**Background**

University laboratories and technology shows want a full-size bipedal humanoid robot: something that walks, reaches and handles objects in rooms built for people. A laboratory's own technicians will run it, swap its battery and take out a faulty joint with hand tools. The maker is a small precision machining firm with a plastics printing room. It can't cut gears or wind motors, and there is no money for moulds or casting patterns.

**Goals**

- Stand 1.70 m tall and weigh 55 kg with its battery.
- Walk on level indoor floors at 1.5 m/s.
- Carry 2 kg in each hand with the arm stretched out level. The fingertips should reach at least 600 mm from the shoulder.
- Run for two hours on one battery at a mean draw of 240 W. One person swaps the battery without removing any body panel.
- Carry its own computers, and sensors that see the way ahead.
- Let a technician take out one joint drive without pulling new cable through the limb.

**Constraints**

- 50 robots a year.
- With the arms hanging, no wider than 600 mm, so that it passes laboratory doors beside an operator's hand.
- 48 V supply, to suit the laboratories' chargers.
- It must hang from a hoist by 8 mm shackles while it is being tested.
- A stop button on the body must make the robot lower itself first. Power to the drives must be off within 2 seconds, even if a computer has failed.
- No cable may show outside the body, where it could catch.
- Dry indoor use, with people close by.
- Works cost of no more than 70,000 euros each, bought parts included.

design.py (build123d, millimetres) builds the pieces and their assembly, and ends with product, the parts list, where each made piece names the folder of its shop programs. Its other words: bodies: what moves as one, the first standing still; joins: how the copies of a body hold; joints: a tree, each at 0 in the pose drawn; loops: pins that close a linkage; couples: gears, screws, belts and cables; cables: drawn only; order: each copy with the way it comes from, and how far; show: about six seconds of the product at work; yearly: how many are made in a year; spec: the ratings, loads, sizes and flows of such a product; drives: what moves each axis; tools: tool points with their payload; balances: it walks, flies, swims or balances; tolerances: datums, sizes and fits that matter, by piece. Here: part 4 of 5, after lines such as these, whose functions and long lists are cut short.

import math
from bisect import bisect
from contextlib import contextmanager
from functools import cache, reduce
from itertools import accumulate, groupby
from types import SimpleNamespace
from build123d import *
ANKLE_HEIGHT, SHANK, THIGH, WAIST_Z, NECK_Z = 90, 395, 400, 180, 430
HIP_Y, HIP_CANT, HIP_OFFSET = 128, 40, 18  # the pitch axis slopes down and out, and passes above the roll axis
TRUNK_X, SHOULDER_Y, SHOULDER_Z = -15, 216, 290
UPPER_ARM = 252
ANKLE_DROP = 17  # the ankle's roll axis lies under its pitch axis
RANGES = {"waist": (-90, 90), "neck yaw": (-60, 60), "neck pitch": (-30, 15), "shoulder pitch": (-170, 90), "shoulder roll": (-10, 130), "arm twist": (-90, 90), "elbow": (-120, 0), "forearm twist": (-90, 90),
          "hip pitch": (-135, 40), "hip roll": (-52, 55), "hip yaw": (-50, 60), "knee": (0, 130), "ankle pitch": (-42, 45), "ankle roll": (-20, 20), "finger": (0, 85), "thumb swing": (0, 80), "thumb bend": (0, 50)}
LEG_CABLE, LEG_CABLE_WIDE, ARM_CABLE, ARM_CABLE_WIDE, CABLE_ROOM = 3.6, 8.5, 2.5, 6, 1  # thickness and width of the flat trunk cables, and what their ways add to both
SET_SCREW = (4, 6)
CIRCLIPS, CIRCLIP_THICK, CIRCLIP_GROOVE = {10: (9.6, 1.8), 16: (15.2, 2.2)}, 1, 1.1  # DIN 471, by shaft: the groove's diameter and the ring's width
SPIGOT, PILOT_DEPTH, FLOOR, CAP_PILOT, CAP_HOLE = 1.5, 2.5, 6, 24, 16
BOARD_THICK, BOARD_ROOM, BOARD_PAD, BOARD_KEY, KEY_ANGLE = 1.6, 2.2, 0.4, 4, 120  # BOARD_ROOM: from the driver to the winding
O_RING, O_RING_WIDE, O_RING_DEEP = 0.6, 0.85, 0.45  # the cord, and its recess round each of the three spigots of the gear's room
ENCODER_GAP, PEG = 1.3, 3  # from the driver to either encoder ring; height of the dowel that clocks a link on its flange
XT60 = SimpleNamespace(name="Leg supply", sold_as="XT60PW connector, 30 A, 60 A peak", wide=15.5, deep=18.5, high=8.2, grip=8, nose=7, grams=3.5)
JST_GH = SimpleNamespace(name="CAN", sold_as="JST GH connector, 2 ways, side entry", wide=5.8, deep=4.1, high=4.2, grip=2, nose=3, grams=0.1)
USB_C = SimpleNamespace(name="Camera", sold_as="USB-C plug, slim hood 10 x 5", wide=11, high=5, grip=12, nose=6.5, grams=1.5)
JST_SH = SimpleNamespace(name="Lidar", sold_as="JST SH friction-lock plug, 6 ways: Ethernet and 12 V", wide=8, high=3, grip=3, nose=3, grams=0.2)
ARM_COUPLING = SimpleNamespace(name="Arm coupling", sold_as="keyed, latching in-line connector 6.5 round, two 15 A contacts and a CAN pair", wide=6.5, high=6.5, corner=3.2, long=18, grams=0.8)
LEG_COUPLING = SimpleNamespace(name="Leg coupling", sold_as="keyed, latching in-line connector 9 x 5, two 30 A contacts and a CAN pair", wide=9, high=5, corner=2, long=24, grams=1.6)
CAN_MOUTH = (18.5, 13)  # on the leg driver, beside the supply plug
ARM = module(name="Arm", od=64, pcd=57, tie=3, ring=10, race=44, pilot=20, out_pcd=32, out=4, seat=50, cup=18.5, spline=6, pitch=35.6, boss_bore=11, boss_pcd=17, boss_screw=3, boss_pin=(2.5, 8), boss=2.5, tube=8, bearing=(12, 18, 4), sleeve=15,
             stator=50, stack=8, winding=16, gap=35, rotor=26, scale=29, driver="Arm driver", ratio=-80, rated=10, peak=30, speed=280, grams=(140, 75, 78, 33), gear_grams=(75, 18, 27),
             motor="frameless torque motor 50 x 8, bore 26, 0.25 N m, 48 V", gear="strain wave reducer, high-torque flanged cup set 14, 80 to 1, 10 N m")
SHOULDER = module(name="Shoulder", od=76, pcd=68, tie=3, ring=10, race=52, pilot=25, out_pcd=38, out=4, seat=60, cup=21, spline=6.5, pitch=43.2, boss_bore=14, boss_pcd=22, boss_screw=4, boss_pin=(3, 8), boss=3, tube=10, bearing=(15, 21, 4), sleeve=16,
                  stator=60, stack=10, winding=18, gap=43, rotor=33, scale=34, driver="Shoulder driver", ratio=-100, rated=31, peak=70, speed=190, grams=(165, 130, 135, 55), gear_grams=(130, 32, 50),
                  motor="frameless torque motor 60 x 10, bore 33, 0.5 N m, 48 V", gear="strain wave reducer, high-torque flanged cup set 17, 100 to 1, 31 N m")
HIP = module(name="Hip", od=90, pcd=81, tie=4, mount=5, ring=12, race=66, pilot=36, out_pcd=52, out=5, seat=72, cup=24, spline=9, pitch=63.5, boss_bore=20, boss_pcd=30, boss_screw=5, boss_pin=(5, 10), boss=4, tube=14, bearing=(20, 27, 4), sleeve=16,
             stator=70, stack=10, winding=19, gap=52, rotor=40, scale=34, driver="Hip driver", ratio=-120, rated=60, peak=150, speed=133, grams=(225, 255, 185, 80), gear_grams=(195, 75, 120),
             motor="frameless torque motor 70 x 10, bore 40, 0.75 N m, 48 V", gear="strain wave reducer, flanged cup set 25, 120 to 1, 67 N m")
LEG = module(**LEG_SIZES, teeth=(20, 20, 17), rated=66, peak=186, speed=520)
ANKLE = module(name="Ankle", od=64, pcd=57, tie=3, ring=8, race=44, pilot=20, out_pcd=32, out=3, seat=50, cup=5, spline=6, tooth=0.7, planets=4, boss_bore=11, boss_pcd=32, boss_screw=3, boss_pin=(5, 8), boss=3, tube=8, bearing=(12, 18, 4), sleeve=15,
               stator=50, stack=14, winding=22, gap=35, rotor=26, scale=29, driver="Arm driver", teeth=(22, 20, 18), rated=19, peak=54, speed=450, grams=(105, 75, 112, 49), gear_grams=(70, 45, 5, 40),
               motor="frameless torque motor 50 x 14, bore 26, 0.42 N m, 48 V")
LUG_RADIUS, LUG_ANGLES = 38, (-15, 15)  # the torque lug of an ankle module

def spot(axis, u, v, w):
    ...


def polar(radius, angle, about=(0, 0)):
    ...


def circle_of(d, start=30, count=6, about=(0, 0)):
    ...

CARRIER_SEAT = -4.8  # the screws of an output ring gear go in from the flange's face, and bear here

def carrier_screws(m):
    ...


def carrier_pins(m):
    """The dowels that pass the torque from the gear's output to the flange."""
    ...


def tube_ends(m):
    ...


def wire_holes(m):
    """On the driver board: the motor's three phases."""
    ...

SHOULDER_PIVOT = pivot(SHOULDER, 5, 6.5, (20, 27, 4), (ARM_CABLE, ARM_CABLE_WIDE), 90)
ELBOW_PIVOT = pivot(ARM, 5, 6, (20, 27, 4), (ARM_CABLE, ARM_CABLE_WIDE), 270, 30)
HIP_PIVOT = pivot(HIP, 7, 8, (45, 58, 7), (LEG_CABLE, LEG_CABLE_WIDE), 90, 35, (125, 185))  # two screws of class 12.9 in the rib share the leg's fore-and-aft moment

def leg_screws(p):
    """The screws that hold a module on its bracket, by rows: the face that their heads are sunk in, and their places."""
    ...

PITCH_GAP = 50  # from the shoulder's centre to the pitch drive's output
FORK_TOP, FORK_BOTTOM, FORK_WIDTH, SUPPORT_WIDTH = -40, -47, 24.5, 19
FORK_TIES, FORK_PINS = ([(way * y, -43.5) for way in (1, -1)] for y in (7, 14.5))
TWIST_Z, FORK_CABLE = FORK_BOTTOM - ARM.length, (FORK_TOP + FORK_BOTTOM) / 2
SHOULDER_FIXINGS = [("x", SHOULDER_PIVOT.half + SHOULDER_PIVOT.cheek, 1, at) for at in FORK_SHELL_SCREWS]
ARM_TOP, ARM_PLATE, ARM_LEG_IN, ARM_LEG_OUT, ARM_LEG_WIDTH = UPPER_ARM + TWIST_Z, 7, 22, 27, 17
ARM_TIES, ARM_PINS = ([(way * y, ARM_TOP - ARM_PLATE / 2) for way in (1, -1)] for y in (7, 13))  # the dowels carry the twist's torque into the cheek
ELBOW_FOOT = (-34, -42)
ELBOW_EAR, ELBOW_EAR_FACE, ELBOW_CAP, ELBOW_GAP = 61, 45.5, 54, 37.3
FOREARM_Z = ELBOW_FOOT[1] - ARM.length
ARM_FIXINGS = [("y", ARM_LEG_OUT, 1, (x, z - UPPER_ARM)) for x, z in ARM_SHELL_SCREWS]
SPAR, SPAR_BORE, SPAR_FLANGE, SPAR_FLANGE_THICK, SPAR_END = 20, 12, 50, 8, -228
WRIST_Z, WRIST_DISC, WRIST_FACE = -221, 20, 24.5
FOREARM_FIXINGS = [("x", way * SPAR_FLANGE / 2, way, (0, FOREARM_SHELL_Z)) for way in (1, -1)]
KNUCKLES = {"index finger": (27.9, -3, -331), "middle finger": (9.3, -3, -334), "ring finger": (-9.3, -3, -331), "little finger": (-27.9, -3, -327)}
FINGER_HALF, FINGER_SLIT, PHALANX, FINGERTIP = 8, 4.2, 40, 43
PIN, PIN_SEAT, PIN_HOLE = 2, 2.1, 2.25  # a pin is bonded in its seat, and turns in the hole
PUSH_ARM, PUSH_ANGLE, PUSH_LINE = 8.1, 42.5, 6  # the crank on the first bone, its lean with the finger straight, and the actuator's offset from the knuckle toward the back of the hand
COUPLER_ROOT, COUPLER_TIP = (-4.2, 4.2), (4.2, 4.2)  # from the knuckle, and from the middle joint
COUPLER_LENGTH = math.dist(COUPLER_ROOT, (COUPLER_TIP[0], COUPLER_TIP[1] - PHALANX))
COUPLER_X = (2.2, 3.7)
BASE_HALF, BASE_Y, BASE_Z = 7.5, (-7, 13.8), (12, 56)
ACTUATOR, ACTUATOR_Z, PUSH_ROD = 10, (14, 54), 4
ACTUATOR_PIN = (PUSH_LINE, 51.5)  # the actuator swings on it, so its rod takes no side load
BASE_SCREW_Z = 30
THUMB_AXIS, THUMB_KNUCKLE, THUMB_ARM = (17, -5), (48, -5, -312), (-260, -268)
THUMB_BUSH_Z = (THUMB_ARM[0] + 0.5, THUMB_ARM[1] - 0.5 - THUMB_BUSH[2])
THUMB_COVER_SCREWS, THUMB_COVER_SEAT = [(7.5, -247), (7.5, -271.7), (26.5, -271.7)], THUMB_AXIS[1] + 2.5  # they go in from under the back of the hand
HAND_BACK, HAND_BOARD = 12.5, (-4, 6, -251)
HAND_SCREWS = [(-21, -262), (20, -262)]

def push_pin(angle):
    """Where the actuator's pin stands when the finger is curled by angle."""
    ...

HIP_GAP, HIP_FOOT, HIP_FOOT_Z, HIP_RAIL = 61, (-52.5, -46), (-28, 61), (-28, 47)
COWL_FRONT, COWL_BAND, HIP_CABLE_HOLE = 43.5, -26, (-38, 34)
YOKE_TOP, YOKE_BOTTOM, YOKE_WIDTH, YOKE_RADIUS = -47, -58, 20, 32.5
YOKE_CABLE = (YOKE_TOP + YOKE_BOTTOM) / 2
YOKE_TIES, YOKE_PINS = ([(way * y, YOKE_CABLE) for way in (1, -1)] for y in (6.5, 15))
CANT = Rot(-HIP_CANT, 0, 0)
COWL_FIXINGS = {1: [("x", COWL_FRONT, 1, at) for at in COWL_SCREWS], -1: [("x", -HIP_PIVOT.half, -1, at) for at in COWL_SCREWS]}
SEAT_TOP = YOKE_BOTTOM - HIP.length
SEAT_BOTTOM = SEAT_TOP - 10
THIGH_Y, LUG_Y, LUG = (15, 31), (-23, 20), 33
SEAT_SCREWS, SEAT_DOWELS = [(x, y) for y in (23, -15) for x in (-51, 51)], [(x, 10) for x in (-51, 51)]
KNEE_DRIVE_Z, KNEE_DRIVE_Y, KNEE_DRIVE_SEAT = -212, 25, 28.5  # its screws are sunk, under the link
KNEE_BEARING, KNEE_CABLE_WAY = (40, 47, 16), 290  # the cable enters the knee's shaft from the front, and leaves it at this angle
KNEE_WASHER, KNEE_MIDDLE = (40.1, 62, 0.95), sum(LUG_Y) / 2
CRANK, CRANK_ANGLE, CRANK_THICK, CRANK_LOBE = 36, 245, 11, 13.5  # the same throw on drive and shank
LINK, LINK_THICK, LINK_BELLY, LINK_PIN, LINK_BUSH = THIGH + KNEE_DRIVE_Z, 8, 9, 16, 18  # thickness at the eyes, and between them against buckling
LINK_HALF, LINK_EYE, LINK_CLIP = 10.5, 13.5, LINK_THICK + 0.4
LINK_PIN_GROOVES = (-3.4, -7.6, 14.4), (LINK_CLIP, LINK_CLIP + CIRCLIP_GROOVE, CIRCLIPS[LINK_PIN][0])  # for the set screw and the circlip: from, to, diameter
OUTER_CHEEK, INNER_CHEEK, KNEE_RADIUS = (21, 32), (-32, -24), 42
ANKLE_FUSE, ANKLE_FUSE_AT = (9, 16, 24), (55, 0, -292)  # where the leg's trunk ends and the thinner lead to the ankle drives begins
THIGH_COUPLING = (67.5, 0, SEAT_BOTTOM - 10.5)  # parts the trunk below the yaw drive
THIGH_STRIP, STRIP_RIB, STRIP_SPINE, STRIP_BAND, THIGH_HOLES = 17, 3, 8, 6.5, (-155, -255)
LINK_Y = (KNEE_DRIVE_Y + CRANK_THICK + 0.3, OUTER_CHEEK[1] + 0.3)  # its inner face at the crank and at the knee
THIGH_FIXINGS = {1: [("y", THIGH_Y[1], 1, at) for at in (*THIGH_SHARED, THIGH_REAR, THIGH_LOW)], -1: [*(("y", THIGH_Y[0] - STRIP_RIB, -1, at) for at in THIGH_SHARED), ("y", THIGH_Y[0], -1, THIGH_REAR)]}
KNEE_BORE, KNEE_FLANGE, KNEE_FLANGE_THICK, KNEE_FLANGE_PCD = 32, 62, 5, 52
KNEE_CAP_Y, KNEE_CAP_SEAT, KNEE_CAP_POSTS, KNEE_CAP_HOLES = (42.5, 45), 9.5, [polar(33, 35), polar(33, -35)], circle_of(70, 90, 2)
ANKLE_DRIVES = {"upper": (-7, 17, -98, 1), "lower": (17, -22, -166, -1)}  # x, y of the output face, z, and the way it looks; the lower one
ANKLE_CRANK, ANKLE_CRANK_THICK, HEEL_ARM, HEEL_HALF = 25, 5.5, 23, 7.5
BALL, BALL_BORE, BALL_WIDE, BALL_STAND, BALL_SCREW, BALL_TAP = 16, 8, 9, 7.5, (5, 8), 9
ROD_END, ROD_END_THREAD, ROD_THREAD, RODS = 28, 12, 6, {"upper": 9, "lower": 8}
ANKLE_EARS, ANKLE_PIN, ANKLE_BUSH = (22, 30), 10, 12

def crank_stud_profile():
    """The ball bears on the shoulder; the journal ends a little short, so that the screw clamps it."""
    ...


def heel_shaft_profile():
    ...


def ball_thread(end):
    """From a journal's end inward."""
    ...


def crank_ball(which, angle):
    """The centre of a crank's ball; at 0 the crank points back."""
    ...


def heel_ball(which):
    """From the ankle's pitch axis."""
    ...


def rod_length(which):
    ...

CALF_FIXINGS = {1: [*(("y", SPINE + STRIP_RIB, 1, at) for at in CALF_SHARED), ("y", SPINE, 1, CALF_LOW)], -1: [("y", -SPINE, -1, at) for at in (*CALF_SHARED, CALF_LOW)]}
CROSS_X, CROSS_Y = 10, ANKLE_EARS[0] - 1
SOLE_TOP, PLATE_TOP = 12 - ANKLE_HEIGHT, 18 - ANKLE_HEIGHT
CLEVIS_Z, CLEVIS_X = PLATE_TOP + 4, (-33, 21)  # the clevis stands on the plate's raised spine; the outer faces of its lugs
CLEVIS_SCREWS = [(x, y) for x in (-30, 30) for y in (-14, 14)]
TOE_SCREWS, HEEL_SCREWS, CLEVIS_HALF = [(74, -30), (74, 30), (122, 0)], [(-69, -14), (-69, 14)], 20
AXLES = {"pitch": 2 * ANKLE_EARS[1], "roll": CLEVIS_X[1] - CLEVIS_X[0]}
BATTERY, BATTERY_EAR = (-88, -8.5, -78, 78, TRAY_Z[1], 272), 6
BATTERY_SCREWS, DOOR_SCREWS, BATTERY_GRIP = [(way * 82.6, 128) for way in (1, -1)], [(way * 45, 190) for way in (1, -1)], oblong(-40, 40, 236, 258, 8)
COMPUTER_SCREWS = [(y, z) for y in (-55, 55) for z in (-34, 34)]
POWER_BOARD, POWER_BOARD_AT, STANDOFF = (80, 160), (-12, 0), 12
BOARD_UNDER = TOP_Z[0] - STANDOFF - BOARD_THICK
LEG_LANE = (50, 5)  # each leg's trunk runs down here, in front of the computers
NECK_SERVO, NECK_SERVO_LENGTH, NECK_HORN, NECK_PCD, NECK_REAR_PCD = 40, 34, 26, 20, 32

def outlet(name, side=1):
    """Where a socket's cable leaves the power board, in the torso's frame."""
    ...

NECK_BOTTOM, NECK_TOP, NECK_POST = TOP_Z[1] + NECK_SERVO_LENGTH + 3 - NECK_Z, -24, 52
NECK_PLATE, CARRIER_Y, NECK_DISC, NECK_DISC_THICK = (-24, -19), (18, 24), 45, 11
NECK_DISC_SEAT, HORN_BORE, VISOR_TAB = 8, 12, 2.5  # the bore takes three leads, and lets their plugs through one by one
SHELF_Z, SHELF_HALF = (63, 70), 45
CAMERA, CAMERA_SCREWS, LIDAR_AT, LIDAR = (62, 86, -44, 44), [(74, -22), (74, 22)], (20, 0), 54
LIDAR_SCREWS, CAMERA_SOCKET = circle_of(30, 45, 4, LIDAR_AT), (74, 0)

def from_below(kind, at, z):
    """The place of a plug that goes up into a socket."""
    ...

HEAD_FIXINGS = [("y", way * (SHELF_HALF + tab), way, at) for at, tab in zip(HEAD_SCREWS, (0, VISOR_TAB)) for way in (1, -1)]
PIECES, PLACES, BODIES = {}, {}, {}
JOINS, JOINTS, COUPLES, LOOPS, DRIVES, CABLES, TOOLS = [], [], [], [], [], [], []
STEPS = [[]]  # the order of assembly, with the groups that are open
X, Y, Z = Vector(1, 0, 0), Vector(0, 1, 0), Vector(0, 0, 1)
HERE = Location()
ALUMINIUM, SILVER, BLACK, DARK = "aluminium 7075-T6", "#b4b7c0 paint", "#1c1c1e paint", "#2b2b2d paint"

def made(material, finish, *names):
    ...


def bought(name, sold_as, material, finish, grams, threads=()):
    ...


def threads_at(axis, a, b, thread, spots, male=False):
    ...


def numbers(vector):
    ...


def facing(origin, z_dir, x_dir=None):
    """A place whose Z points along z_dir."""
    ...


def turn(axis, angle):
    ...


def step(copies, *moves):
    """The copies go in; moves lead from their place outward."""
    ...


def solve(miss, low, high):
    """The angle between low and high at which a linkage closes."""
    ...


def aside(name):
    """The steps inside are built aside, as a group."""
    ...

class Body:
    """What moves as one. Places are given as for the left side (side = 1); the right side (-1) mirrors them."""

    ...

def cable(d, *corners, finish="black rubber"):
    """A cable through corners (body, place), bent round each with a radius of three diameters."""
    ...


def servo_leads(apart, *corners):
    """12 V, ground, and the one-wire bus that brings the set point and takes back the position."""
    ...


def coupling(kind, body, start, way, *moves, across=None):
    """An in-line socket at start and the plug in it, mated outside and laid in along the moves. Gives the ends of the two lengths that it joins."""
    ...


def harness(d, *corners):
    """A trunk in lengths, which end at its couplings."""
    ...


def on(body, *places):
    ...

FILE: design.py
def list_module(m):
    """The entries of one size of joint module."""
    bearing = f"sealed crossed roller output bearing {m.tube} x {m.od} x {m.ring}, bolted, with dowel{' and torque lug' if m is ANKLE else ''}"
    inside = threads_at("z", -m.ring, -m.ring - m.boss if m.planetary else -PILOT_DEPTH - 0.5, m.boss_screw, carrier_screws(m))
    bought(f"{m.name} output bearing outer ring", bearing, "bearing steel", "blackened steel" if m is SHOULDER else "bright steel", m.grams[0], threads_at("z", -1, -m.ring, m.tie, circle_of(m.pcd)))
    bought(f"{m.name} output flange", bearing, "bearing steel", "ground steel", m.grams[1], threads_at("z", 0, -m.ring, m.out, circle_of(m.out_pcd)) + inside * (not m.planetary))
    for name, grams in zip(gear_names(m), m.gear_grams):
        bought(name, m.gear, "alloy steel", "bright steel", grams, inside * name.endswith("output ring gear"))
    bought(f"{m.name} stator", m.motor, "laminated silicon steel and copper", "copper", m.grams[2])
    bought(f"{m.name} rotor", m.motor, "steel ring with neodymium magnets", "nickel", m.grams[3])
    list_bearing(f"Rotor bearing {m.bearing[0]}", m.bearing, "thin-section ball bearing, C3,")
    bought(f"Shaft seal {m.tube}", "rotary shaft seal {} x {} x {}, single lip, NBR".format(*m.seal), "rubber NBR", "black rubber", 0.5)
    PIECES[f"O-ring {m.seat}"] = {"bought": f"ORING {m.seat}x{O_RING}", "material": "rubber NBR"}
    bought(f"Motor encoder ring {m.hub}", f"two-track nonius magnet ring {m.hub} x {m.scale}, 32/31 pole pairs, for iC-MU", "bonded ferrite on steel", "black", 4.5)
    bought(f"Output encoder ring {m.tube}", f"two-pole diametric magnet ring {m.tube} x {m.magnet} x 2, N42SH, with a push-fit liner", "neodymium and POM", "nickel", round(m.tube / 7, 1))
    bought(f"Board pad {m.stator}", f"die-cut silicone sponge ring {m.stator - 1} x {m.stator + 2} x {2 * BOARD_PAD}", "silicone rubber", "grey rubber", 0.2)
    bought(f"Cable bush {m.cap_hole}", f"nylon grommet strip 4.5 wide, cut for a hole of {m.cap_hole}", "PA6", "black plastic", 0.2)
    made(ALUMINIUM, "#b9d0e6 anodised aluminium", f"{m.name} gear housing")
    made(ALUMINIUM, "#a9abb0 anodised aluminium", f"{m.name} motor housing", f"{m.name} rear cap")
    made(ALUMINIUM, "aluminium", f"{m.name} rotor shaft", f"Bearing sleeve {m.bearing[0]}")
    made("stainless steel 304", "stainless steel", f"{m.name} cable tube")
    made("FR4", "green", m.driver)


def gear_names(m):
    return [f"{m.kind} {name}" for name in (("ring gear", "output ring gear", "sun gear", "planet carrier") if m.planetary else ("circular spline", "flexspline", "wave generator"))]


def list_bearing(name, sizes, kind):
    for which, share in (("outer", 0.55), ("inner", 0.45)):
        bought(f"{name} {which} ring", "{} {} x {} x {}, sealed".format(kind, *sizes), "bearing steel", "ground steel", round(share * (sizes[1] ** 2 - sizes[0] ** 2) * sizes[2] * 0.0046, 1))


def fit_bearing(name, outer_body, inner_body, way, seat=None, shaft=None):
    """Both rings go in together. Each body's frame stands on the bearing's face."""
    outer, inner = outer_body.add(f"{name} outer ring"), inner_body.add(f"{name} inner ring")
    outer_body.fit([outer, inner], way * 40)
    JOINS.extend([ring_, other, "press"] for ring_, other in ((outer, seat), (inner, shaft)) if other)
    return outer, inner


def plug_in(kind, place, board):
    """A socket on a board and the plug in it. place: the body, with its frame at the socket's mouth."""
    for half in ("socket", "plug"):
        bought(f"{kind.name} {half}", f"{kind.sold_as}, {half}", "PA66 and brass", "#d9b521 plastic" if kind is XT60 else "black plastic", kind.grams)
    socket = place.put(f"{kind.name} socket", Z, join=(board, "solder"), travel=20)
    place.put(f"{kind.name} plug", -X, join=(socket, "press" if kind is XT60 else "snap"), travel=kind.nose + 0.3)


def build_module(m, joint, case, output, drives=None, past=None, **other):
    """One joint module, built aside. case and output are the two bodies, each with its frame on the output face; drives names the axis that it works through a link;
    past: the coupling that lies behind it."""
    spec, label = {**vars(m), **other}, case.limb + joint
    hinge = next(j for j in JOINTS if j["name"] == label)
    sense = round(Vector(*hinge["axis"]).dot(case.way(Z))) * case.side * (1 if hinge["on"] == case.name else -1)
    list_module(m)
    fixed, slow, fast, *planets = gear_names(m)
    spin = case.hinge(f"{joint} rotor", f"{joint} rotor", (0, 0, 0), Z, 0)
    case, output = case.unmirrored(), output.unmirrored()
    with aside(f"{label} module") as whole:
        with aside(f"{label} motor") as motor:
            housing = case.put(f"{m.name} motor housing")
            winding = case.put(f"{m.name} stator", -Z, join=(housing, "glue"))
            sleeve = case.put(f"Bearing sleeve {m.bearing[0]}", -Z, Pos(0, 0, m.wall), (housing, "glue"), 60)
            bearing = lambda z, **fits: fit_bearing(f"Rotor bearing {m.bearing[0]}", case.at(Pos(0, 0, z)), spin.at(Pos(0, 0, z)), Z, **fits)
            _, front = bearing(m.wall - m.bearing[2], seat=sleeve)
            with aside(f"{label} rotor") as turning:
                shaft = spin.put(f"{m.name} rotor shaft")
                rear, _ = bearing(m.sleeve_end, shaft=shaft)
                magnets = spin.put(f"{m.name} rotor", Z, join=(shaft, "glue"))
                spin.put(f"Motor encoder ring {m.hub}", -Z, Pos(0, 0, m.board + ENCODER_GAP), (shaft, "glue"))
                spin.put(f"Shaft seal {m.tube}", -Z, Pos(0, 0, m.board + 1.5), (shaft, "press"), 20)
            case.fit(turning, -Z * 100)
            JOINS.extend(([front, shaft, "press"], [rear, sleeve, "glue"]))
            first = spin.put(fast, Z, join=(shaft, "press"))
        flange = output.add(f"{m.name} output flange")
        step([case.add(f"{m.name} output bearing outer ring"), flange])
        output.pins(*m.boss_pin, "z", -m.ring - m.boss, 1, carrier_pins(m), flange, -1)
        last = output.put(slow, -Z)
        if m.planetary:
            output.screws(m.boss_screw, m.ring + CARRIER_SEAT, "z", CARRIER_SEAT, 1, carrier_screws(m), m.boss)
        else:
            output.screws(m.boss_screw, m.boss, "z", -m.ring - m.boss, -1, carrier_screws(m), m.ring - PILOT_DEPTH - 0.5)
        case.put(f"O-ring {m.seat}", -Z, Pos(0, 0, -m.ring - O_RING_DEEP / 2), travel=60)
        case.put(f"{m.name} gear housing", -Z)
        case.put(f"O-ring {m.seat}", -Z, Pos(0, 0, m.mesh + O_RING_DEEP / 2), travel=30)
        if m.planetary:
            cage = case.hinge(f"{joint} carrier", f"{joint} carrier", (0, 0, 0), Z * spin.side, 0).put(*planets, -Z)
        case.put(fixed, -Z)
        case.put(f"O-ring {m.seat}", -Z, Pos(0, 0, m.front - O_RING_DEEP / 2), travel=30)
        case.fit(motor, -Z * 100)
        case.screws(m.tie, -m.front - 1.5 - m.tie, "z", -1.5 - m.tie, 1, circle_of(m.pcd, 0), 3 * m.tie - 0.5)
        tube = output.put(f"{m.name} cable tube", Z, join=(flange, "glue"))
        deck = case.at(Pos(0, 0, m.deck) * Rot(180, 0, 0))
        with aside(f"{label} driver") as driver:
            board = deck.put(m.driver, local=Pos(0, 0, -BOARD_THICK))
            plug_in(m.plug, deck.at(Pos(m.mouth, 0, 0)), board)
            if m.large:
                plug_in(JST_GH, deck.at(Pos(*CAN_MOUTH) * Rot(0, 0, 90)), board)
        deck.fit(driver, Z * 60)
        output.put(f"Output encoder ring {m.tube}", -Z, Pos(0, 0, tube_ends(m)[0]), (tube, "press"))
        deck.put(f"Board pad {m.stator}", travel=30)
        cap = case.put(f"{m.name} rear cap", -Z)
        case.put(f"Cable bush {m.cap_hole}", -Z, Pos(0, 0, -m.length - 2), (cap, "glue"), 20)
        case.screws(m.tie, 1.8, "z", m.end - 1.8, -1, circle_of(m.pcd, 0, 2))
    wire_module(m, case, deck, past)
    if m.planetary:
        COUPLES.append({"follows": f"{label} carrier", "drive": label, "ratio": round(sense * m.ratio / m.first_ratio, 3), "between": [cage, last], "unit": True})
        COUPLES.append({"follows": f"{label} rotor", "drive": f"{label} carrier", "ratio": round(m.first_ratio, 3), "between": [first, cage], "unit": True})
    else:
        COUPLES.append({"follows": f"{label} rotor", "drive": label, "ratio": sense * m.ratio, "between": [first, last], "unit": True})
    DRIVES.append({"joint": case.limb + (drives or joint), "by": [winding, magnets], **{k: spec[k] for k in ("rated", "peak", "speed", "with") if k in spec}})
    return whole


def wire_module(m, case, deck, past):
    """The drop from the trunk to the driver's plugs, and the motor's three phases. deck: the case, with its frame on the driver."""
    rear, high, rim, trunk = m.mouth - m.plug.grip, m.plug.high / 2, m.magnet / 2, m.length + 3 + m.deck
    splice = lambda d, y: [((past.high + d) / 2, y, trunk), ((past.high + d) / 2, y, trunk + past.long + 3), (1.5, y, trunk + past.long + 8)] if past else [(1.5, y, trunk)]
    over_ring = lambda y, z: [(rim + 2.1, 0.7 * y, z), (rim + 0.3, 0.6 * y, 5), *splice(1.3, 0.33 * y)]
    if m.large:  # 2.5 mm2 for each pole
        for y, colour in ((3.6, "red"), (-3.6, "black")):
            cable(3.2, *on(deck, (rear, y, high), (rim + 4.5, y, high), *splice(3.2, 0.65 * y)), finish=f"{colour} rubber")
        cable(1.3, *on(deck, (CAN_MOUTH[0], CAN_MOUTH[1] - JST_GH.grip, 1.5), (CAN_MOUTH[0], 0, 1.5), *over_ring(0, 1.5)), finish="white rubber")
    else:  # a twin of 2 x 0.5 mm2 for each pole, and the CAN pair
        for y, colour in ((4, "red"), (0, "black"), (-4, "white")):
            cable(1.3, *on(deck, (rear, y, high), *over_ring(y, high)), finish=f"{colour} rubber")
    for hole, colour in zip(wire_holes(m), ("yellow", "green", "blue")):  # 2.5 mm2 or 1 mm2
        cable(3.2 if m.large else 2, *on(case, (*hole, m.board), (*hole, m.board + BOARD_ROOM)), finish=f"{colour} rubber")


def rear_screws(m, case, plate):
    """Six screws through a plate and the rear cap, into the motor housing."""
    case.screws(m.mount, plate + m.tie + 2, "z", -m.length - plate, -1, circle_of(m.pcd), 3 * m.mount - 0.5)


def front_screws(m, case, plate):
    case.screws(m.tie, plate, "z", plate - 1, 1, circle_of(m.pcd), m.ring - 1.5)


def output_screws(m, output, plate):
    output.screws(m.out, plate, "z", plate, 1, circle_of(m.out_pcd), m.ring - 0.5)


# ======== The robot, from the pelvis out
made(ALUMINIUM, "#a9abb0 anodised aluminium", "Waist post", "Torso base", "Left torso side", "Right torso side", "Torso top", "Battery tray", "Bulkhead", "Head carrier",
     "Left hip bracket", "Right hip bracket", "Thigh seat", "Left thigh frame", "Right thigh frame", "Knee crank", "Knee link", "Left shank frame", "Right shank frame",
     "Ankle crank", "Ankle cross", "Upper arm fork", "Upper arm cheek", "Forearm spar", "Wrist disc")
made(ALUMINIUM, "black anodised aluminium", "Hip seat", "Pelvis plate", "Hip yoke", "Hip cheek", "Foot clevis", "Foot plate", "Shoulder bracket", "Shoulder fork", "Shoulder cheek", "Elbow bracket", "Elbow cap", "Neck post", "Neck disc")
made("stainless steel 303", "stainless steel", "Long ankle rod", "Short ankle rod")
made("case-hardening steel 16MnCr5", "nickel", "Knee shaft")
made("alloy steel 42CrMo4", "ground steel", "Link pin", "Crank stud", "Heel shaft", "Ankle pitch axle", "Ankle roll axle")
made("stainless steel 304", "stainless steel", "Finger link")
made("aluminium 5052-H32", BLACK, "Grille")
made("rubber", "black rubber", "Toe sole", "Heel sole", "Finger pad")
made("FR4", "green", "Power board")
made("resin", "#16161a gloss plastic", "Visor", "Visor crown")
made("PA12", SILVER, "Pelvis shield", "Chest plate", "Back cover", "Shoulder shell", "Arm shell", "Mirrored arm shell", "Forearm shell", "Left thigh strip", "Right thigh strip", "Left calf strip", "Right calf strip")
made("PA12", BLACK, "Pelvis shell", "Upper waist", "Collar", "Battery door", "Air shroud", "Elbow guard", "Shoe front", "Shoe heel", "Mirrored shoe heel", "Finger base", "Finger root", "Finger tip", "Thumb base", "Thumb tip",
     *(f"{side} {name}" for side in ("Left", "Right") for name in ("front hip cowl", "rear hip cowl", "palm", "hand back", "thumb cover")))
made("PA12", DARK, "Head shell", "Knee cap", *(f"{side} {name}" for side in ("Left", "Right") for name in ("flank", "outer thigh shell", "inner thigh shell", "outer calf shell", "inner calf shell")))

list_bearing("Support bearing 20", SHOULDER_PIVOT.bearing, "ball bearing 6704,")
list_bearing("Support bearing 45", HIP_PIVOT.bearing, "ball bearing 6809, C0 5.6 kN,")
PIECES["Crank stud"]["threads"] = threads_at("z", *ball_thread(crank_stud_profile()[-1][1]), BALL_SCREW[0], [(0, 0)])
PIECES["Heel shaft"]["threads"] = [t for k in (0, -1) for t in threads_at("z", *ball_thread(heel_shaft_profile()[k][1]), BALL_SCREW[0], [(0, 0)])]
PIECES |= {"Set screw": {"bought": "ISO4026 M{}x{}".format(*SET_SCREW)}, "Button screw": {"bought": "ISO7380 M{}x{}".format(*BALL_SCREW)}, "Lock nut": {"bought": f"ISO4035 M{ROD_THREAD}"}}
for name_, grams_ in (("cup", 22), ("needles", 18)):
    bought(f"Knee bearing {name_}", "drawn cup needle bearing HK4016, {} x {} x {}, C0 38 kN, greased".format(*KNEE_BEARING), "bearing steel", "bright steel", grams_)
bought("Knee thrust washer", "composite thrust washer 40 x 62 x 1", "steel, PTFE lined", "bronze", 12)
bought("Link bush", "composite plain bush 16 x 18 x 8", "steel, PTFE lined", "bronze", 3)
bought("Heel sleeve", "precision spacer sleeve 8 x 10 x 21, hardened and ground", "alloy steel", "ground steel", 4.6)
for shaft_, (groove_, _) in CIRCLIPS.items():
    bought(f"Circlip {shaft_}", f"shaft circlip DIN 471 {shaft_} x {CIRCLIP_THICK}, groove {groove_} x {CIRCLIP_GROOVE}", "spring steel", "blackened spring steel", shaft_ / 25)
bought("Ankle fuse", "in-line holder with mini blade fuse 15 A 58 V", "PA66 and brass", "black plastic", 6)
bought("Ankle bush", "flanged composite plain bush 10 x 12 x 10", "steel, PTFE lined", "bronze", 3)
bought("Rod end", "high-angle rod end, female M6, ball 16, bore 8, 26 degrees each way, C0 9 kN", "alloy steel", "bright steel", 15, threads_at("z", ROD_END, ROD_END - ROD_END_THREAD, ROD_THREAD, [(0, 0)]))
bought("Rod end ball", PIECES["Rod end"]["bought"], "bearing steel", "ground steel", 9)
bought("Finger actuator", "micro servo linear actuator 10 x 40, coreless motor, lead screw, position sensor and one-wire serial bus, eye at each end, 11 stroke, 110 N, 12 V 4 W", "steel", "blackened steel", 17)
bought("Push rod", PIECES["Finger actuator"]["bought"], "stainless steel", "stainless steel", 3)
bought("Thumb motor", "coreless servo gear motor 10 x 24, 256 to 1, with position sensor and one-wire serial bus, 0.3 N m, 12 V 2 W", "steel", "blackened steel", 11)
bought("Thumb motor shaft", PIECES["Thumb motor"]["bought"], "steel", "bright steel", 3)
bought("Thumb bush", "plain bush 8 x 10 x 4", "POM", "grey plastic", 0.2)
bought("Hand controller", "six-channel servo controller module 20 x 22, CAN, 48 V in, fused, 12 V 2 A and a serial bus out", "FR4", "green", 4)
for name_, d_, length_, grams_ in (("Hand screw", 2.5, 8, 0.4), ("Shroud screw", 3, 16, 0.9), ("Shoe screw", 4, 16, 1.9)):
    bought(name_, f"thread-forming screw for plastics {d_} x {length_}", "steel", "blackened steel", grams_, [{"male": True, "d": d_, "pitch": -0.45 * d_, "from": [0, 0, 0], "to": [0, 0, -length_]}])
bought("Neck servo", "hollow-shaft servo actuator 40 x 37, bore 12, with reducer and driver, 3 N m, 48 V 40 W", "aluminium", "black anodised aluminium", 135, threads_at("z", 0, 7, 2.5, circle_of(NECK_REAR_PCD, 45, 4)))
bought("Neck servo output", PIECES["Neck servo"]["bought"], "steel", "bright steel", 25, threads_at("z", NECK_SERVO_LENGTH + 3, NECK_SERVO_LENGTH, 2.5, circle_of(NECK_PCD, 45, 4)))
bought("Camera", "stereo depth camera 88 x 25 x 24, USB, 5 V 3 W", "aluminium and glass", "black", 72, threads_at("z", SHELF_Z[1], SHELF_Z[1] + 7, 3, CAMERA_SCREWS))
bought("Lidar", "360 degree lidar 54 x 58, Ethernet, 12 V 6.5 W", "aluminium and glass", "black", 230, threads_at("z", 0, 7, 3, circle_of(30, 45, 4)))

bought("Battery", "quick-change lithium-ion battery pack 13S 48 V 10 Ah, 60 A, with protection, fuse, thermistor and an output that is off until it is enabled", "cells in a plastic case", "black plastic", 3600,
       threads_at("x", BATTERY[0], BATTERY[0] + 7, 3, DOOR_SCREWS))
bought("Battery dock", "blind-mate battery connector, floating, two 100 A pins and two enable contacts", "PA66 and brass", "black plastic", 45)
bought("Computer", "embedded computer 130 x 88 x 40 with heat sink and four isolated CAN-FD ports, 12 V 40 W", "aluminium", "black anodised aluminium", 520, threads_at("x", 0, 8, 3, COMPUTER_SCREWS))
bought("Fan", "fan 60 x 60 x 15, 12 V 2 W", "PBT", "black plastic", 40)
bought("Converter", "DC-DC converter 48 V to 12 V, 150 W", "aluminium", "black anodised aluminium", 130)
bought("Inertial sensor", "inertial measurement unit, 6 axes, CAN, 12 V 0.5 W", "aluminium", "black anodised aluminium", 30)
bought("Standoff", "hexagon standoff M3 x 12, male-female", "brass", "nickel", 2.2, threads_at("z", 0, 6, 3, [(0, 0)], True) + threads_at("z", -STANDOFF, 7 - STANDOFF, 3, [(0, 0)]))
bought("Power button", "latching push switch 16 mm, 48 V 1 A", "stainless steel", "stainless steel", 12, [{"male": True, "d": 16, "pitch": 1, "from": [0, 0, 0], "to": [0, 0, -14]}])
bought("Power button nut", "ring nut M16 x 1", "brass", "nickel", 2, [{"male": False, "d": 16, "pitch": 1, "from": [0, 0, 0], "to": [0, 0, 3]}])
bought("Stop button", "low-profile latching stop switch 22 mm, pull release, 2 NC, 48 V 1 A", "PA6", "#c0281e plastic", 40, [{"male": True, "d": 22, "pitch": 1, "from": [0, 0, 0], "to": [0, 0, -16]}])
bought("Stop button nut", "ring nut M22 x 1", "PA6", "black plastic", 2, [{"male": False, "d": 22, "pitch": 1, "from": [0, 0, 0], "to": [0, 0, 5]}])


def press_support_bearing(p, bracket, fork, held):
    """Pressed by its inner ring on to the bare bracket, while an anvil backs the journal from the drive's side. held: the bracket's copy. Gives the outer ring."""
    seat = facing((p.tail - p.bearing[2], 0, 0), X)
    outer, _ = fit_bearing(f"Support bearing {p.bearing[0]}", fork.at(seat), bracket.at(seat), -Z, shaft=held)
    return outer


def close_pivot(p, fork, cheek, outer, frame, dowels):
    """The cheek that shuts a fork, from behind. outer: the support bearing's outer ring; frame: the fork's copy; dowels: size, length, the joint face, places."""
    d, length, face, spots = dowels
    fork.pins(d, length, "x", face + length / 2, -1, spots, frame)
    JOINS.append([fork.put(cheek, -X, travel=40), outer, "press"])


def pivot_module(p, joint, bracket, fork):
    bracket.fit(build_module(p.m, joint, bracket.at(p.module), fork.at(p.flange)), X * 120)
    for back, spots in leg_screws(p):
        seat = back + p.m.mount + 0.2
        bracket.screws(p.m.mount, p.half + p.m.end - seat, "x", seat, -1, spots, 3 * p.m.mount - 0.5)


def pivot_screws(p, fork):
    output_screws(p.m, fork.at(p.flange), p.cheek - p.m.out - 0.2)


def push_finger(base, body, joint, limits, socket):
    """An actuator that swings on a pin in the socket, and the bone that its rod turns."""
    angle, reach = base.angle(joint), lambda a: math.dist(push_pin(a), ACTUATOR_PIN)
    bone, (y, z), anchor = base.hinge(body, joint, (0, 0, 0), -X, angle, limits), push_pin(angle), spot("x", *ACTUATOR_PIN, 0)
    barrel = base.hinge(f"{joint} actuator", f"{joint} actuator", anchor, X, math.degrees(math.atan2(y - anchor.Y, anchor.Z - z)), origin=(0, 0, 0))
    push = Body(f"{base.limb}{joint} rod", barrel.place(Pos(anchor - Z * reach(angle))), 1, base.limb)
    JOINTS.append({"name": f"{base.limb}{joint} push", "type": "slide", "on": barrel.name, "moves": push.name, "at": numbers(push.point((0, 0, 0))), "axis": numbers(barrel.way(-Z)),
                   "range": [round(reach(a) - reach(angle), 2) for a in limits]})
    case, pusher = barrel.add("Finger actuator"), push.add("Push rod")
    barrel.fit([case, pusher], Z * 90)
    base.pin(PIN, 14, anchor, X, socket)
    bone.loop(push, spot("x", *push_pin(0), 0), X)
    DRIVES.append({"joint": base.limb + joint, "by": [case, pusher], "rated": 0.4, "peak": 0.66, "speed": 85})
    return bone, push, pusher


def build_finger(base, name):
    with aside(base.limb + name) as whole:
        socket = base.put("Finger base")
        root, push, pusher = push_finger(base, f"{name} root", name, RANGES["finger"], socket)
        anchor, knuckle = spot("x", *COUPLER_ROOT, 0), Pos(0, 0, -PHALANX)
        eye = lambda a: (root.frame * knuckle * turn(-X, a) * Pos(spot("x", *COUPLER_TIP, 0))).position
        curl = solve(lambda a: (eye(a) - base.point(anchor)).length - COUPLER_LENGTH, -10, 100)
        tip = root.hinge(f"{name} tip", f"{name} middle joint", knuckle.position, -X, curl)
        link = base.hinge(f"{name} link", f"{name} link", anchor, X, 0)
        link.frame = facing(base.point(anchor), base.way(X), eye(curl) - base.point(anchor))
        base.pin(PIN, 8, anchor, X, socket)
        link.put("Finger link", Z, Pos(0, 0, COUPLER_X[0]), travel=20)
        end = tip.put("Finger tip", -X, travel=30)
        tip.pin(PIN, 8, spot("x", *COUPLER_TIP, 0), X, end)
        tip.loop(link, spot("x", *COUPLER_TIP, 0), X)
        bone = root.put("Finger root", Y, travel=30)
        root.put("Finger pad", -Y, facing((0, -7.3, -PHALANX / 2), -Y), (bone, "glue"), 10)
        root.pin(PIN, 16, (0, 0, 0), X, bone)
        root.pin(PIN, 16, knuckle.position, X, bone)
        push.pin(PIN, 16, (0, 0, 0), X, pusher)
    return whole


def build_hand(hand):
    with aside(f"{hand.limb}hand") as whole:
        palm = hand.put(hand.handed("palm"))
        for name, at in KNUCKLES.items():
            hand.fit(build_finger(hand.at(Pos(at)).turned_round(), name), -Z * 70)
            hand.fasten("Hand screw", 12, "y", at[1] + BASE_Y[0] - 2, -1, [(at[0], at[2] + BASE_SCREW_Z)])
        swing = hand.hinge("thumb", "thumb swing", (*THUMB_AXIS, 0), -Z, origin=(0, 0, 0))
        base = swing.at(Pos(THUMB_KNUCKLE) * Rot(0, 0, -90)).turned_round()
        with aside(f"{hand.limb}thumb") as thumb:
            socket = base.put("Thumb base")
            for z, way in zip(THUMB_BUSH_Z, (Z, -Z)):
                hand.put("Thumb bush", way, Pos(*THUMB_AXIS, z), travel=10)
            motor, shaft = hand.add("Thumb motor", Pos(*THUMB_AXIS)), base.add("Thumb motor shaft", Pos(0, THUMB_AXIS[0] - THUMB_KNUCKLE[0], -THUMB_KNUCKLE[2]) * Rot(0, 0, 90))
            hand.fit([motor, shaft], Z * 30)
            JOINS.append([socket, shaft, "press"])
            tip, push, pusher = push_finger(base, "thumb tip", "thumb bend", RANGES["thumb bend"], socket)
            tip.pin(PIN, 16, (0, 0, 0), X, tip.put("Thumb tip", -Z, travel=30))
            push.pin(PIN, 16, (0, 0, 0), X, pusher)
            hand.fit([hand.add(hand.handed("thumb cover"))], -Y * 5.5, -X * 40)
        hand.fit(thumb, -Y * 30, X * 80)
        JOINS.append([motor, palm, "glue"])
        hand.fasten("Hand screw", 25, "y", THUMB_COVER_SEAT, 1, THUMB_COVER_SCREWS)
        DRIVES.append({"joint": f"{hand.limb}thumb swing", "by": [motor, shaft], "rated": 0.15, "peak": 0.3, "speed": 80})
        hand.put("Hand controller", Y, facing(HAND_BOARD, Y), (palm, "glue"), 30)
        hand.put(hand.handed("hand back"), Y, travel=30)
        hand.fasten("Hand screw", 12, "y", HAND_BACK + 1.5, 1, HAND_SCREWS)
    for x, y, z in KNUCKLES.values():
        servo_leads(Y, *on(hand, (x / 4 - 4, 8, -262), (x / 4 - 4, 8, -268), (x, 6, -268), (x, 6, z + ACTUATOR_Z[1])) if abs(x) > 20 else on(hand, (x / 2 - 3, 8, -262), (x, 6, z + ACTUATOR_Z[1])))
    servo_leads(Z, *on(hand, (-1, 6, -248), (-1, -2, -237.5), (THUMB_AXIS[0] - 4, -2, -237.5)))
    servo_leads(Y, *on(hand, (1, 6, -250), (2, 1.5, -255.2), (THUMB_AXIS[0] + 9, 1.5, -255.2)),
          *on(swing, (THUMB_AXIS[0] + 16, -5, -255), (THUMB_KNUCKLE[0] + 4, -5, -254.5), (THUMB_KNUCKLE[0] + PUSH_LINE, -5, THUMB_KNUCKLE[2] + ACTUATOR_Z[1])))
    TOOLS.append({"on": palm, "at": numbers(hand.point((0, -30, -300))), "payload_kg": 2})
    return whole


def build_arm(torso, shoulder, inlet):
    fork = shoulder.hinge("shoulder fork", "shoulder roll", (0, 0, 0), X)
    upper = fork.hinge("upper arm", "arm twist", (0, 0, 0), Z)
    elbow = upper.hinge("elbow bracket", "elbow", (0, 0, -UPPER_ARM), Y)
    fore = elbow.hinge("forearm", "forearm twist", (0, 0, 0), Z)
    legs, bracket = upper.at(facing((0, 0, -UPPER_ARM), Z, Y)), elbow.at(facing((0, 0, 0), Z, Y))
    twist, wrist = facing((0, 0, TWIST_Z), -Z), facing((0, 0, FOREARM_Z), -Z)
    with aside(f"{torso.limb}arm") as arm:
        frame = fork.put("Shoulder fork")
        fork.fit(build_module(ARM, "arm twist", fork.at(twist), upper.at(twist)), -Z * 60)
        rear_screws(ARM, fork.at(twist), FORK_TOP - FORK_BOTTOM - 3.2)
        bone = legs.put("Upper arm fork", -Z, travel=40)
        output_screws(ARM, upper.at(twist), ARM_PLATE)
        to_elbow = coupling(ARM_COUPLING, legs, (0, 0, 108), -Z, Y * 60)
        with aside(f"{torso.limb}forearm") as forearm:
            elbow_ring = press_support_bearing(ELBOW_PIVOT, bracket, legs, bracket.put("Elbow bracket"))
            bracket.fit(build_module(ARM, "forearm twist", bracket.at(wrist), fore.at(wrist)), -Z * 60)
            rear_screws(ARM, bracket.at(wrist), ELBOW_FOOT[0] - ELBOW_FOOT[1] - 3.2)
            pivot_module(ELBOW_PIVOT, "elbow", bracket, legs)
            fore.put("Forearm spar", -Z, travel=40)
            output_screws(ARM, fore.at(wrist), SPAR_FLANGE_THICK + 2)
            sleeve = fore.put("Forearm shell", -Z)
            fore.shell_screws(FOREARM_FIXINGS)
            to_hand = coupling(ARM_COUPLING, fore, (0, 0, SPAR_END + ARM_COUPLING.long), -Z, -Z * 60)
            fore.fit(build_hand(fore), -Z * 60)
            for way in (1, -1):
                fore.screws(4, 3, "x", way * 13, way, [(0, WRIST_Z)], 5.5)
                fore.put("Wrist disc", Y * way, facing((0, way * WRIST_FACE, WRIST_Z), Y * way), (sleeve, "glue"), 20)
        legs.fit(forearm, -X * 90)
        pivot_screws(ELBOW_PIVOT, legs)
        close_pivot(ELBOW_PIVOT, legs, "Upper arm cheek", elbow_ring, bone, (3, 10, -ARM_LEG_IN, ARM_PINS))
        legs.screws(3, ARM_LEG_OUT - ARM_LEG_IN, "x", -ARM_LEG_OUT, -1, ARM_TIES, 5.5)
        for way in (1, -1):
            shell = upper.put("Arm shell" if way * upper.side > 0 else "Mirrored arm shell", Y * way, travel=60)
            upper.shell_screws([(axis, way * face, way, at) for axis, face, _, at in ARM_FIXINGS])
            upper.put("Elbow cap", Y * way, facing((0, way * ELBOW_EAR_FACE, -UPPER_ARM), Y * way), (shell, "glue"), 20)
        upper.put("Elbow guard", X, join=(shell, "glue"), travel=20)
    with aside(shoulder.name) as pressed:
        shoulder_ring = press_support_bearing(SHOULDER_PIVOT, shoulder, fork, shoulder.put("Shoulder bracket", over=X))
    shoulder.fit(pressed, Y * 60)
    output_screws(SHOULDER, shoulder.at(facing((0, -PITCH_GAP, 0), Y, -X)), 5.5)
    pivot_module(SHOULDER_PIVOT, "shoulder roll", shoulder, fork)
    fork.fit(arm, X * 3, Y * 30 - Z * 100)
    pivot_screws(SHOULDER_PIVOT, fork)
    close_pivot(SHOULDER_PIVOT, fork, "Shoulder cheek", shoulder_ring, frame, (3, 10, SHOULDER_PIVOT.tail, FORK_PINS))
    fork.screws(3, 2.8, "x", SHOULDER_PIVOT.tail - 2.8, -1, FORK_TIES, 7.5)
    s, e = SHOULDER_PIVOT, ELBOW_PIVOT
    lane = s.half + s.cheek - s.groove + ARM_COUPLING.high / 2
    to_twist = coupling(ARM_COUPLING, fork, (lane, 0, -12), -Z, X * 30, across=Y)
    for half in (fork, fork.at(Rot(0, 0, 180))):
        half.put("Shoulder shell", X, travel=70)
        half.shell_screws(SHOULDER_FIXINGS)
    fork_floor, elbow_floor = FORK_CABLE, sum(ELBOW_FOOT) / 2
    harness(ARM_CABLE, *on(torso, outlet("arm"), (*outlet("arm")[:2], SHOULDER_Z)), *inlet, *on(shoulder, (0, -40.6, 0), (-36, -40.6, 0), (-48, -22, 0), (-48, 0, 0)),
            (fork, (lane, 0, 0)), *to_twist, *on(fork, (lane, 0, fork_floor), (0, 0, fork_floor)), *to_elbow, *on(legs, (0, 0, 75), (e.way, 0, 36), (e.way, 0, 0)),
            *on(bracket, (1.4 - e.half, 0, 0), (1.4 - e.half, 0, elbow_floor), (0, 0, elbow_floor)), *to_hand, *on(fore, (0, 0, -245), (0, HAND_BOARD[1], -253)))


def fit_axle(body, which, head, way, fork):
    """An ankle's axle, bonded in its fork between its head and a circlip."""
    place = body.at(facing(head, way))
    axle = place.put(f"Ankle {which} axle", join=(fork, "glue"), travel=AXLES[which] + 10)
    place.put(f"Circlip {ANKLE_PIN}", -Z, Pos(0, 0, -AXLES[which] - CIRCLIP_THICK), (axle, "snap"), 10)


def fit_link_pin(body, throw, y, seat, out):
    """Bonded in its seat, and locked by a set screw that comes from out. y: the link's inner face."""
    face = body.at(facing(throw + Y * (y - 0.3), Y, out))
    pin = face.put("Link pin", join=(seat, "glue"), travel=30)
    face.put("Set screw", X, facing((LINK_PIN_GROOVES[0][2] / 2 + SET_SCREW[1], 0, -CRANK_THICK / 2), X, Z), travel=10)
    return pin, face


def build_foot(cross, foot):
    with aside(f"{foot.limb}foot") as whole:
        clevis = foot.put("Foot clevis")
        foot.put("Heel sleeve", Y, facing((-HEEL_ARM, 0, 0), Y), (clevis, "glue"), 40)
        with aside(f"{foot.limb}ankle cross") as middle:
            block_ = cross.put("Ankle cross")
            for at, way in (((0, CROSS_Y, 0), Y), ((0, -CROSS_Y, 0), -Y), ((CROSS_X, 0, -ANKLE_DROP), X), ((-CROSS_X, 0, -ANKLE_DROP), -X)):
                cross.put("Ankle bush", way, facing(at, way), (block_, "press"), 20)
        foot.fit(middle, Z * 60)
        fit_axle(foot, "roll", (CLEVIS_X[1], 0, -ANKLE_DROP), X, clevis)
    return whole


def build_shoe(foot):
    foot.put("Shoe heel" if foot.side > 0 else "Mirrored shoe heel", -Z, travel=110)
    foot.put("Shoe front", X)
    plate = foot.put("Foot plate", -Z, travel=30)
    foot.screws(5, CLEVIS_Z - SOLE_TOP, "z", SOLE_TOP, -1, CLEVIS_SCREWS)
    foot.fasten("Shoe screw", 20, "z", SOLE_TOP, -1, TOE_SCREWS + HEEL_SCREWS)
    for name in ("Toe sole", "Heel sole"):
        foot.put(name, -Z, join=(plate, "glue"), travel=20)


def build_ankle_drive(shank, foot, which, axis, other, arm):
    """A module in the shank, its crank, and the rod to the heel."""
    x, y, z, way = ANKLE_DRIVES[which]
    heel = foot.point(heel_ball(which) + Z * ANKLE_DROP)
    angle = solve(lambda a: (shank.point(crank_ball(which, a)) - heel).length - rod_length(which), -60, 60)
    crank = shank.hinge(f"{which} ankle crank", f"{which} ankle drive", (x, y, z), Y, angle)
    case, output = shank.at(facing((x, y, z), Y * way, X * way)), crank.at(facing((0, 0, 0), Y * way, -X))
    case.fit(build_module(ANKLE, f"{which} ankle drive", case, output, drives=axis, **{k: int(2 * arm / ANKLE_CRANK * vars(ANKLE)[k]) for k in ("rated", "peak")}, **{"with": shank.limb + other}), Z * 90)
    case.screws(4, ANKLE.ring - 5.2, "z", -5.2, 1, [polar(LUG_RADIUS, a) for a in LUG_ANGLES], 9.5)
    with aside(crank.name) as studded:
        arm_ = output.put("Ankle crank")
        output.put("Crank stud", -Z, Pos(ANKLE_CRANK, 0), (arm_, "press"), 30)
    output.fit(studded, Z * 30)
    output_screws(ANKLE, output, ANKLE_CRANK_THICK - 3.2)
    top = shank.point(crank_ball(which, angle))
    along, across = (top - heel).normalized(), shank.way(Y * way)
    push = Body(f"{shank.limb}{which} ankle rod", facing(heel, along, across.cross(along)), 1, shank.limb)
    JOINTS.append({"name": push.name, "type": "ball", "on": crank.name, "moves": push.name, "at": numbers(top), "axis": numbers(along)})
    LOOPS.append({"between": [push.name, foot.name], "type": "ball", "at": numbers(heel)})
    eyes = (foot.at(facing(heel_ball(which) + Z * ANKLE_DROP, Y * way)), output.at(Pos(ANKLE_CRANK, 0, ANKLE_CRANK_THICK + BALL_STAND)))
    with aside(push.name) as whole:
        name = "Long ankle rod" if which == "upper" else "Short ankle rod"
        PIECES[name]["threads"] = [t for a, b in ((ROD_END + 5, ROD_END - 10), (rod_length(which) - ROD_END - 5, rod_length(which) - ROD_END + 10)) for t in threads_at("z", a, b, ROD_THREAD, [(0, 0)], True)]
        push.put(name)
        for eye, local, out in zip(eyes, (HERE, facing((0, 0, rod_length(which)), -Z)), (-Z, Z)):
            push.put("Lock nut", out, local * Pos(0, 0, ROD_END) * Rot(0, 0, 30), travel=20)
            push.fit([push.add("Rod end", local), eye.add("Rod end ball")], out * 20)
    return whole, eyes

def build_leg(torso, pelvis, hip, inlets):
    yoke = hip.hinge("hip yoke", "hip roll", (0, 0, 0), X)
    thigh = yoke.hinge("thigh", "hip yaw", (0, 0, 0), Z)
    shank = thigh.hinge("shank", "knee", (0, 0, -THIGH), Y)
    cross = shank.hinge("ankle cross", "ankle pitch", (0, 0, -SHANK), Y)
    foot = cross.hinge("foot", "ankle roll", (0, 0, -ANKLE_DROP), X)
    shoe_ = foot.at(Pos(0, 0, ANKLE_DROP))
    bend, throw = thigh.angle("knee"), spot("y", *polar(CRANK, CRANK_ANGLE), 0)
    crank = thigh.hinge("knee crank", "knee drive", (0, 0, KNEE_DRIVE_Z), Y, bend)
    link = crank.hinge("knee link", "knee link", throw, Y, -bend)
    link.loop(shank, (0, LINK_Y[1], -LINK), Y)
    canted, yaw = hip.at(CANT), facing((0, 0, YOKE_BOTTOM), Z)
    fork_, (upper, lower) = spot("y", *polar(58, KNEE_CABLE_WAY), OUTER_CHEEK[1] - 2.5), ANKLE_DRIVES.values()
    to_upper, to_lower = Vector(upper[0], 33, upper[2]), Vector(22, lower[1] + ANKLE.length + 4, -120)
    with aside(f"{hip.limb}leg") as leg:
        frame = thigh.put(thigh.handed("thigh frame"))
        thigh.pins(5, 12, "z", SEAT_BOTTOM - 6, 1, SEAT_DOWELS, frame)
        with aside(f"{hip.limb}thigh seat") as seated:
            thigh.put("Thigh seat", over=Z)
            thigh.fit(build_module(HIP, "hip yaw", thigh.at(yaw), yoke.at(yaw)), Z * 40)
            rear_screws(HIP, thigh.at(yaw), SEAT_TOP - SEAT_BOTTOM - HIP.mount - 0.2)
        thigh.fit(seated, Z * 30)
        thigh.screws(6, SEAT_TOP - SEAT_BOTTOM - 6.2, "z", SEAT_TOP - 6.2, 1, SEAT_SCREWS)
        stirrup = yoke.put("Hip yoke", travel=30)
        output_screws(HIP, yoke.at(yaw), YOKE_TOP - YOKE_BOTTOM - 5.2)
        case, output = thigh.at(facing((0, KNEE_DRIVE_Y, KNEE_DRIVE_Z), Y)), crank.at(facing((0, KNEE_DRIVE_Y, 0), Y, throw))
        case.fit(build_module(LEG, "knee drive", case, output, drives="knee"), -Z * 100)
        front_screws(LEG, case, KNEE_DRIVE_SEAT - KNEE_DRIVE_Y + 1)
        with aside(crank.name) as pinned:
            pins = [fit_link_pin(crank, throw, LINK_Y[0], output.put("Knee crank"), throw.normalized())]
        output.fit(pinned, Z * 30)
        output_screws(LEG, output, CRANK_THICK - 6.2)
        for y, way in zip(LUG_Y, (-1, 1)):
            seat = facing((0, y - way * (KNEE_BEARING[2] + 0.2), 0), Y * way)
            cup = thigh.add("Knee bearing cup", Pos(0, 0, -THIGH) * seat)
            thigh.fit([cup, shank.add("Knee bearing needles", seat)], Y * way * 40)
            JOINS.append([cup, frame, "press"])
            shank.put("Knee thrust washer", Y * way, facing((0, y + way * (1 - KNEE_WASHER[2]), 0), Y * way), travel=30)
        thigh.put("Ankle fuse", -Y, Pos(*ANKLE_FUSE_AT), travel=40)
        to_knee = coupling(LEG_COUPLING, thigh, THIGH_COUPLING, -Z, X * 40, across=Y)
        with aside(f"{hip.limb}shank") as calf:
            spine = shank.put(shank.handed("shank frame"))
            rods = [build_ankle_drive(shank, foot, which, *axes) for which, axes in zip(ANKLE_DRIVES, (("ankle pitch", "ankle roll", HEEL_ARM), ("ankle roll", "ankle pitch", HEEL_HALF + BALL_STAND)))]
            for (whole, eyes), (*_, way) in zip(rods, ANKLE_DRIVES.values()):
                shank.fit(whole, Y * way * 50)
                STEPS[-1][-1]["turn"] = {"at": numbers(eyes[1].point((0, 0, 0))), "axis": numbers(shank.way(Y) * shank.side), "angle": 8}  # slid onto its stud, then swung in behind the fork
            cross.fit(build_foot(cross, shoe_), X * 100)
            fit_axle(shank, "pitch", (0, ANKLE_EARS[1], -SHANK), Y, spine)
            shoe_.put("Heel shaft", Y, facing((-HEEL_ARM, 0, 0), Y), travel=70)
            for eye in (eye for _, eyes in rods for eye in eyes):
                eye.fasten("Button screw", BALL_SCREW[1] + 3, "z", BALL_WIDE / 2, 1, [(0, 0)])
            build_shoe(shoe_)
        shank.fit(calf, -Z * 120)
        pivot_ = shank.at(facing((0, INNER_CHEEK[0], 0), -Y, spot("y", *polar(1, RANGES["knee"][1] / 2), 0)))
        pivot_.put("Knee shaft", travel=80)
        pivot_.screws(3, 1.8, "z", 1.8, 1, circle_of(KNEE_FLANGE_PCD, 0, 3))
        pins.append(fit_link_pin(shank, throw, LINK_Y[1], spine, -X))
        with aside(link.name) as coupler:
            bar = link.put("Knee link", over=Z)
            for y, z in zip(LINK_Y, (0, -LINK)):
                link.put("Link bush", Y, facing((0, y, z), Y), (bar, "press"), 20)
        link.fit(coupler, Y * 40)
        for pin, face in pins:
            face.put(f"Circlip {LINK_PIN}", Z, Pos(0, 0, LINK_CLIP + CIRCLIP_GROOVE - CIRCLIP_THICK), (pin, "snap"), 10)
        ankles = [coupling(ARM_COUPLING, shank, fork_ + (end - fork_).normalized() * gap, end - fork_, Y * 40, across=(end - fork_).cross(Y)) for end, gap in ((to_upper, 16), (to_lower, 26))]
        shank.put("Knee cap", Y, facing((0, OUTER_CHEEK[1], 0), Y), travel=30)
        shank.screws(3, KNEE_CAP_SEAT, "y", OUTER_CHEEK[1] + KNEE_CAP_SEAT, 1, KNEE_CAP_POSTS)
        for body, name, fixings, tabbed in ((thigh, "thigh", THIGH_FIXINGS, -1), (shank, "calf", CALF_FIXINGS, 1)):
            body.put(body.handed(f"{name} strip"), X)
            for way, half in ((1, "outer"), (-1, "inner")):
                body.put(body.handed(f"{half} {name} shell"), Y * way, travel=80)
                body.shell_screws(fixings[way][:2], STRIP_RIB if way == tabbed else 0)
                body.shell_screws(fixings[way][2:])
    with aside(hip.name) as pressed:
        hip_ring = press_support_bearing(HIP_PIVOT, canted, yoke, canted.put(hip.handed("hip bracket")))
    canted.fit(pressed, Y * 60)
    output_screws(LEG, canted.at(facing((0, -HIP_GAP, HIP_OFFSET), Y)), HIP_GAP + HIP_FOOT[0])
    pivot_module(HIP_PIVOT, "hip roll", canted, yoke)
    yoke.fit(leg, X * 3, -Z * 200)
    pivot_screws(HIP_PIVOT, yoke)
    close_pivot(HIP_PIVOT, yoke, "Hip cheek", hip_ring, stirrup, (4, 12, HIP_PIVOT.tail, YOKE_PINS))
    yoke.screws(4, HIP_PIVOT.cheek - 4.2, "x", HIP_PIVOT.tail - HIP_PIVOT.cheek + 4.2, -1, YOKE_TIES)
    lane = HIP_PIVOT.half + HIP_PIVOT.cheek - HIP_PIVOT.groove + LEG_COUPLING.high / 2
    to_thigh = coupling(LEG_COUPLING, yoke, (lane, 0, -13), -Z, X * 30, across=Y)
    for way, half in ((1, "front"), (-1, "rear")):
        canted.put(hip.handed(f"{half} hip cowl"), X * way, travel=80)
        canted.shell_screws(COWL_FIXINGS[way])
    (x, y, _), (front, _, fuse), under, (to_pelvis, to_hip) = outlet("leg"), ANKLE_FUSE_AT, SEAT_BOTTOM + 2.2, inlets
    harness(LEG_CABLE, *on(torso, (x, y, BOARD_UNDER), (x, y, 288), (*LEG_LANE, 288)), *to_pelvis, *on(torso, (*LEG_LANE, 76), (0, 2.5, 76)), (pelvis, (0, 2.5, 128.8)), *to_hip,
            *on(canted, (0, -48, HIP_OFFSET), (-8, *HIP_CABLE_HOLE), (-56, *HIP_CABLE_HOLE), (-56, 0, 0)), (yoke, (lane, 0, 0)), *to_thigh, *on(yoke, (lane, 0, YOKE_CABLE - 1.5), (0, 0, YOKE_CABLE - 1.5)),
            *on(thigh, (0, 0, under), (THIGH_COUPLING[0], 0, under)), *to_knee, *on(thigh, (67, 0, KNEE_DRIVE_Z), (front, 0, fuse + 40), (front, 0, fuse + ANKLE_FUSE[2])))
    rear = KNEE_DRIVE_Y - LEG.length - 3
    cable(LEG_CABLE, *on(thigh, (22, 0, SEAT_BOTTOM - 2.5), (24, -14, SEAT_BOTTOM - 2.5), (24, rear - 1, SEAT_BOTTOM - 2.5), (0, rear - 1, KNEE_DRIVE_Z)))
    # In the knee's shaft the lead makes a U, so that 95 mm of it share the twist
    cable(ARM_CABLE, *on(thigh, ANKLE_FUSE_AT, (front, 0, fuse - 12), (49, KNEE_MIDDLE, -352), (41, KNEE_MIDDLE, -THIGH), (11.5, KNEE_MIDDLE, -THIGH), (11.5, -21, -THIGH), (-4.5, -21, -THIGH)), *on(shank, (0, fork_.Y, 0), fork_))
    harness(ARM_CABLE, (shank, fork_), *ankles[0], *on(shank, to_upper, (upper[0], upper[1] - ANKLE.length - 3, upper[2])))
    harness(ARM_CABLE, (shank, fork_), *ankles[1], *on(shank, to_lower, (lower[0], to_lower.Y - 0.5, lower[2])))


def neck_servo(joint, case, output):
    """Each body's frame stands on the servo's rear face."""
    pair = [case.add("Neck servo"), output.add("Neck servo output")]
    case.fit(pair, Z * 60)
    DRIVES.append({"joint": joint, "by": pair, "rated": 3, "peak": 8, "speed": 240})


def build_head(neck, head_):
    neck.put("Neck post", travel=60)
    neck.screws(2.5, 5.2, "z", NECK_BOTTOM + 5.2, 1, circle_of(NECK_PCD, 45, 4), 3)
    rear = facing((0, NECK_PLATE[1], 0), Y)
    neck_servo("neck pitch", neck.at(rear), head_.at(rear))
    neck.screws(2.5, NECK_PLATE[1] - NECK_PLATE[0], "y", NECK_PLATE[0], -1, circle_of(NECK_REAR_PCD, 45, 4))
    with aside("head sensors") as sensors:
        head_.put("Head carrier")
        units = head_.put("Camera", travel=40), head_.put("Lidar", Z, Pos(*LIDAR_AT, SHELF_Z[1]), travel=40)
        head_.screws(3, SHELF_Z[1] - SHELF_Z[0], "z", SHELF_Z[0], -1, CAMERA_SCREWS + LIDAR_SCREWS)
    head_.fit(sensors, Y * 80)
    head_.screws(2.5, CARRIER_Y[1] - CARRIER_Y[0], "y", CARRIER_Y[1], 1, circle_of(NECK_PCD, 45, 4), 3)
    for unit, kind, at in zip(units, (USB_C, JST_SH), (CAMERA_SOCKET, LIDAR_AT)):
        bought(f"{kind.name} plug", kind.sold_as, "PA66 and brass", "black plastic", kind.grams)
        head_.put(f"{kind.name} plug", -Z, from_below(kind, at, SHELF_Z[1]), (unit, "press"), 15)
    head_.fit([head_.add("Head shell")], Z * 45 - X * 30, -X * 150)
    head_.shell_screws(HEAD_FIXINGS[:2])
    with aside("visor") as visor:
        face = head_.put("Visor")
        head_.put("Visor crown", Z / 2 - X, join=(face, "glue"))
    head_.fit(visor, X * 200)
    head_.shell_screws(HEAD_FIXINGS[2:], VISOR_TAB)
    for body, way in ((head_, 1), (neck, -1)):
        body.put("Neck disc", Y * way, facing((0, way * CARRIER_Y[1], 0), Y * way), travel=30)
        body.screws(2.5, NECK_DISC_SEAT, "y", way * (CARRIER_Y[1] + NECK_DISC_SEAT), way, [(0, 0)], 4.5)
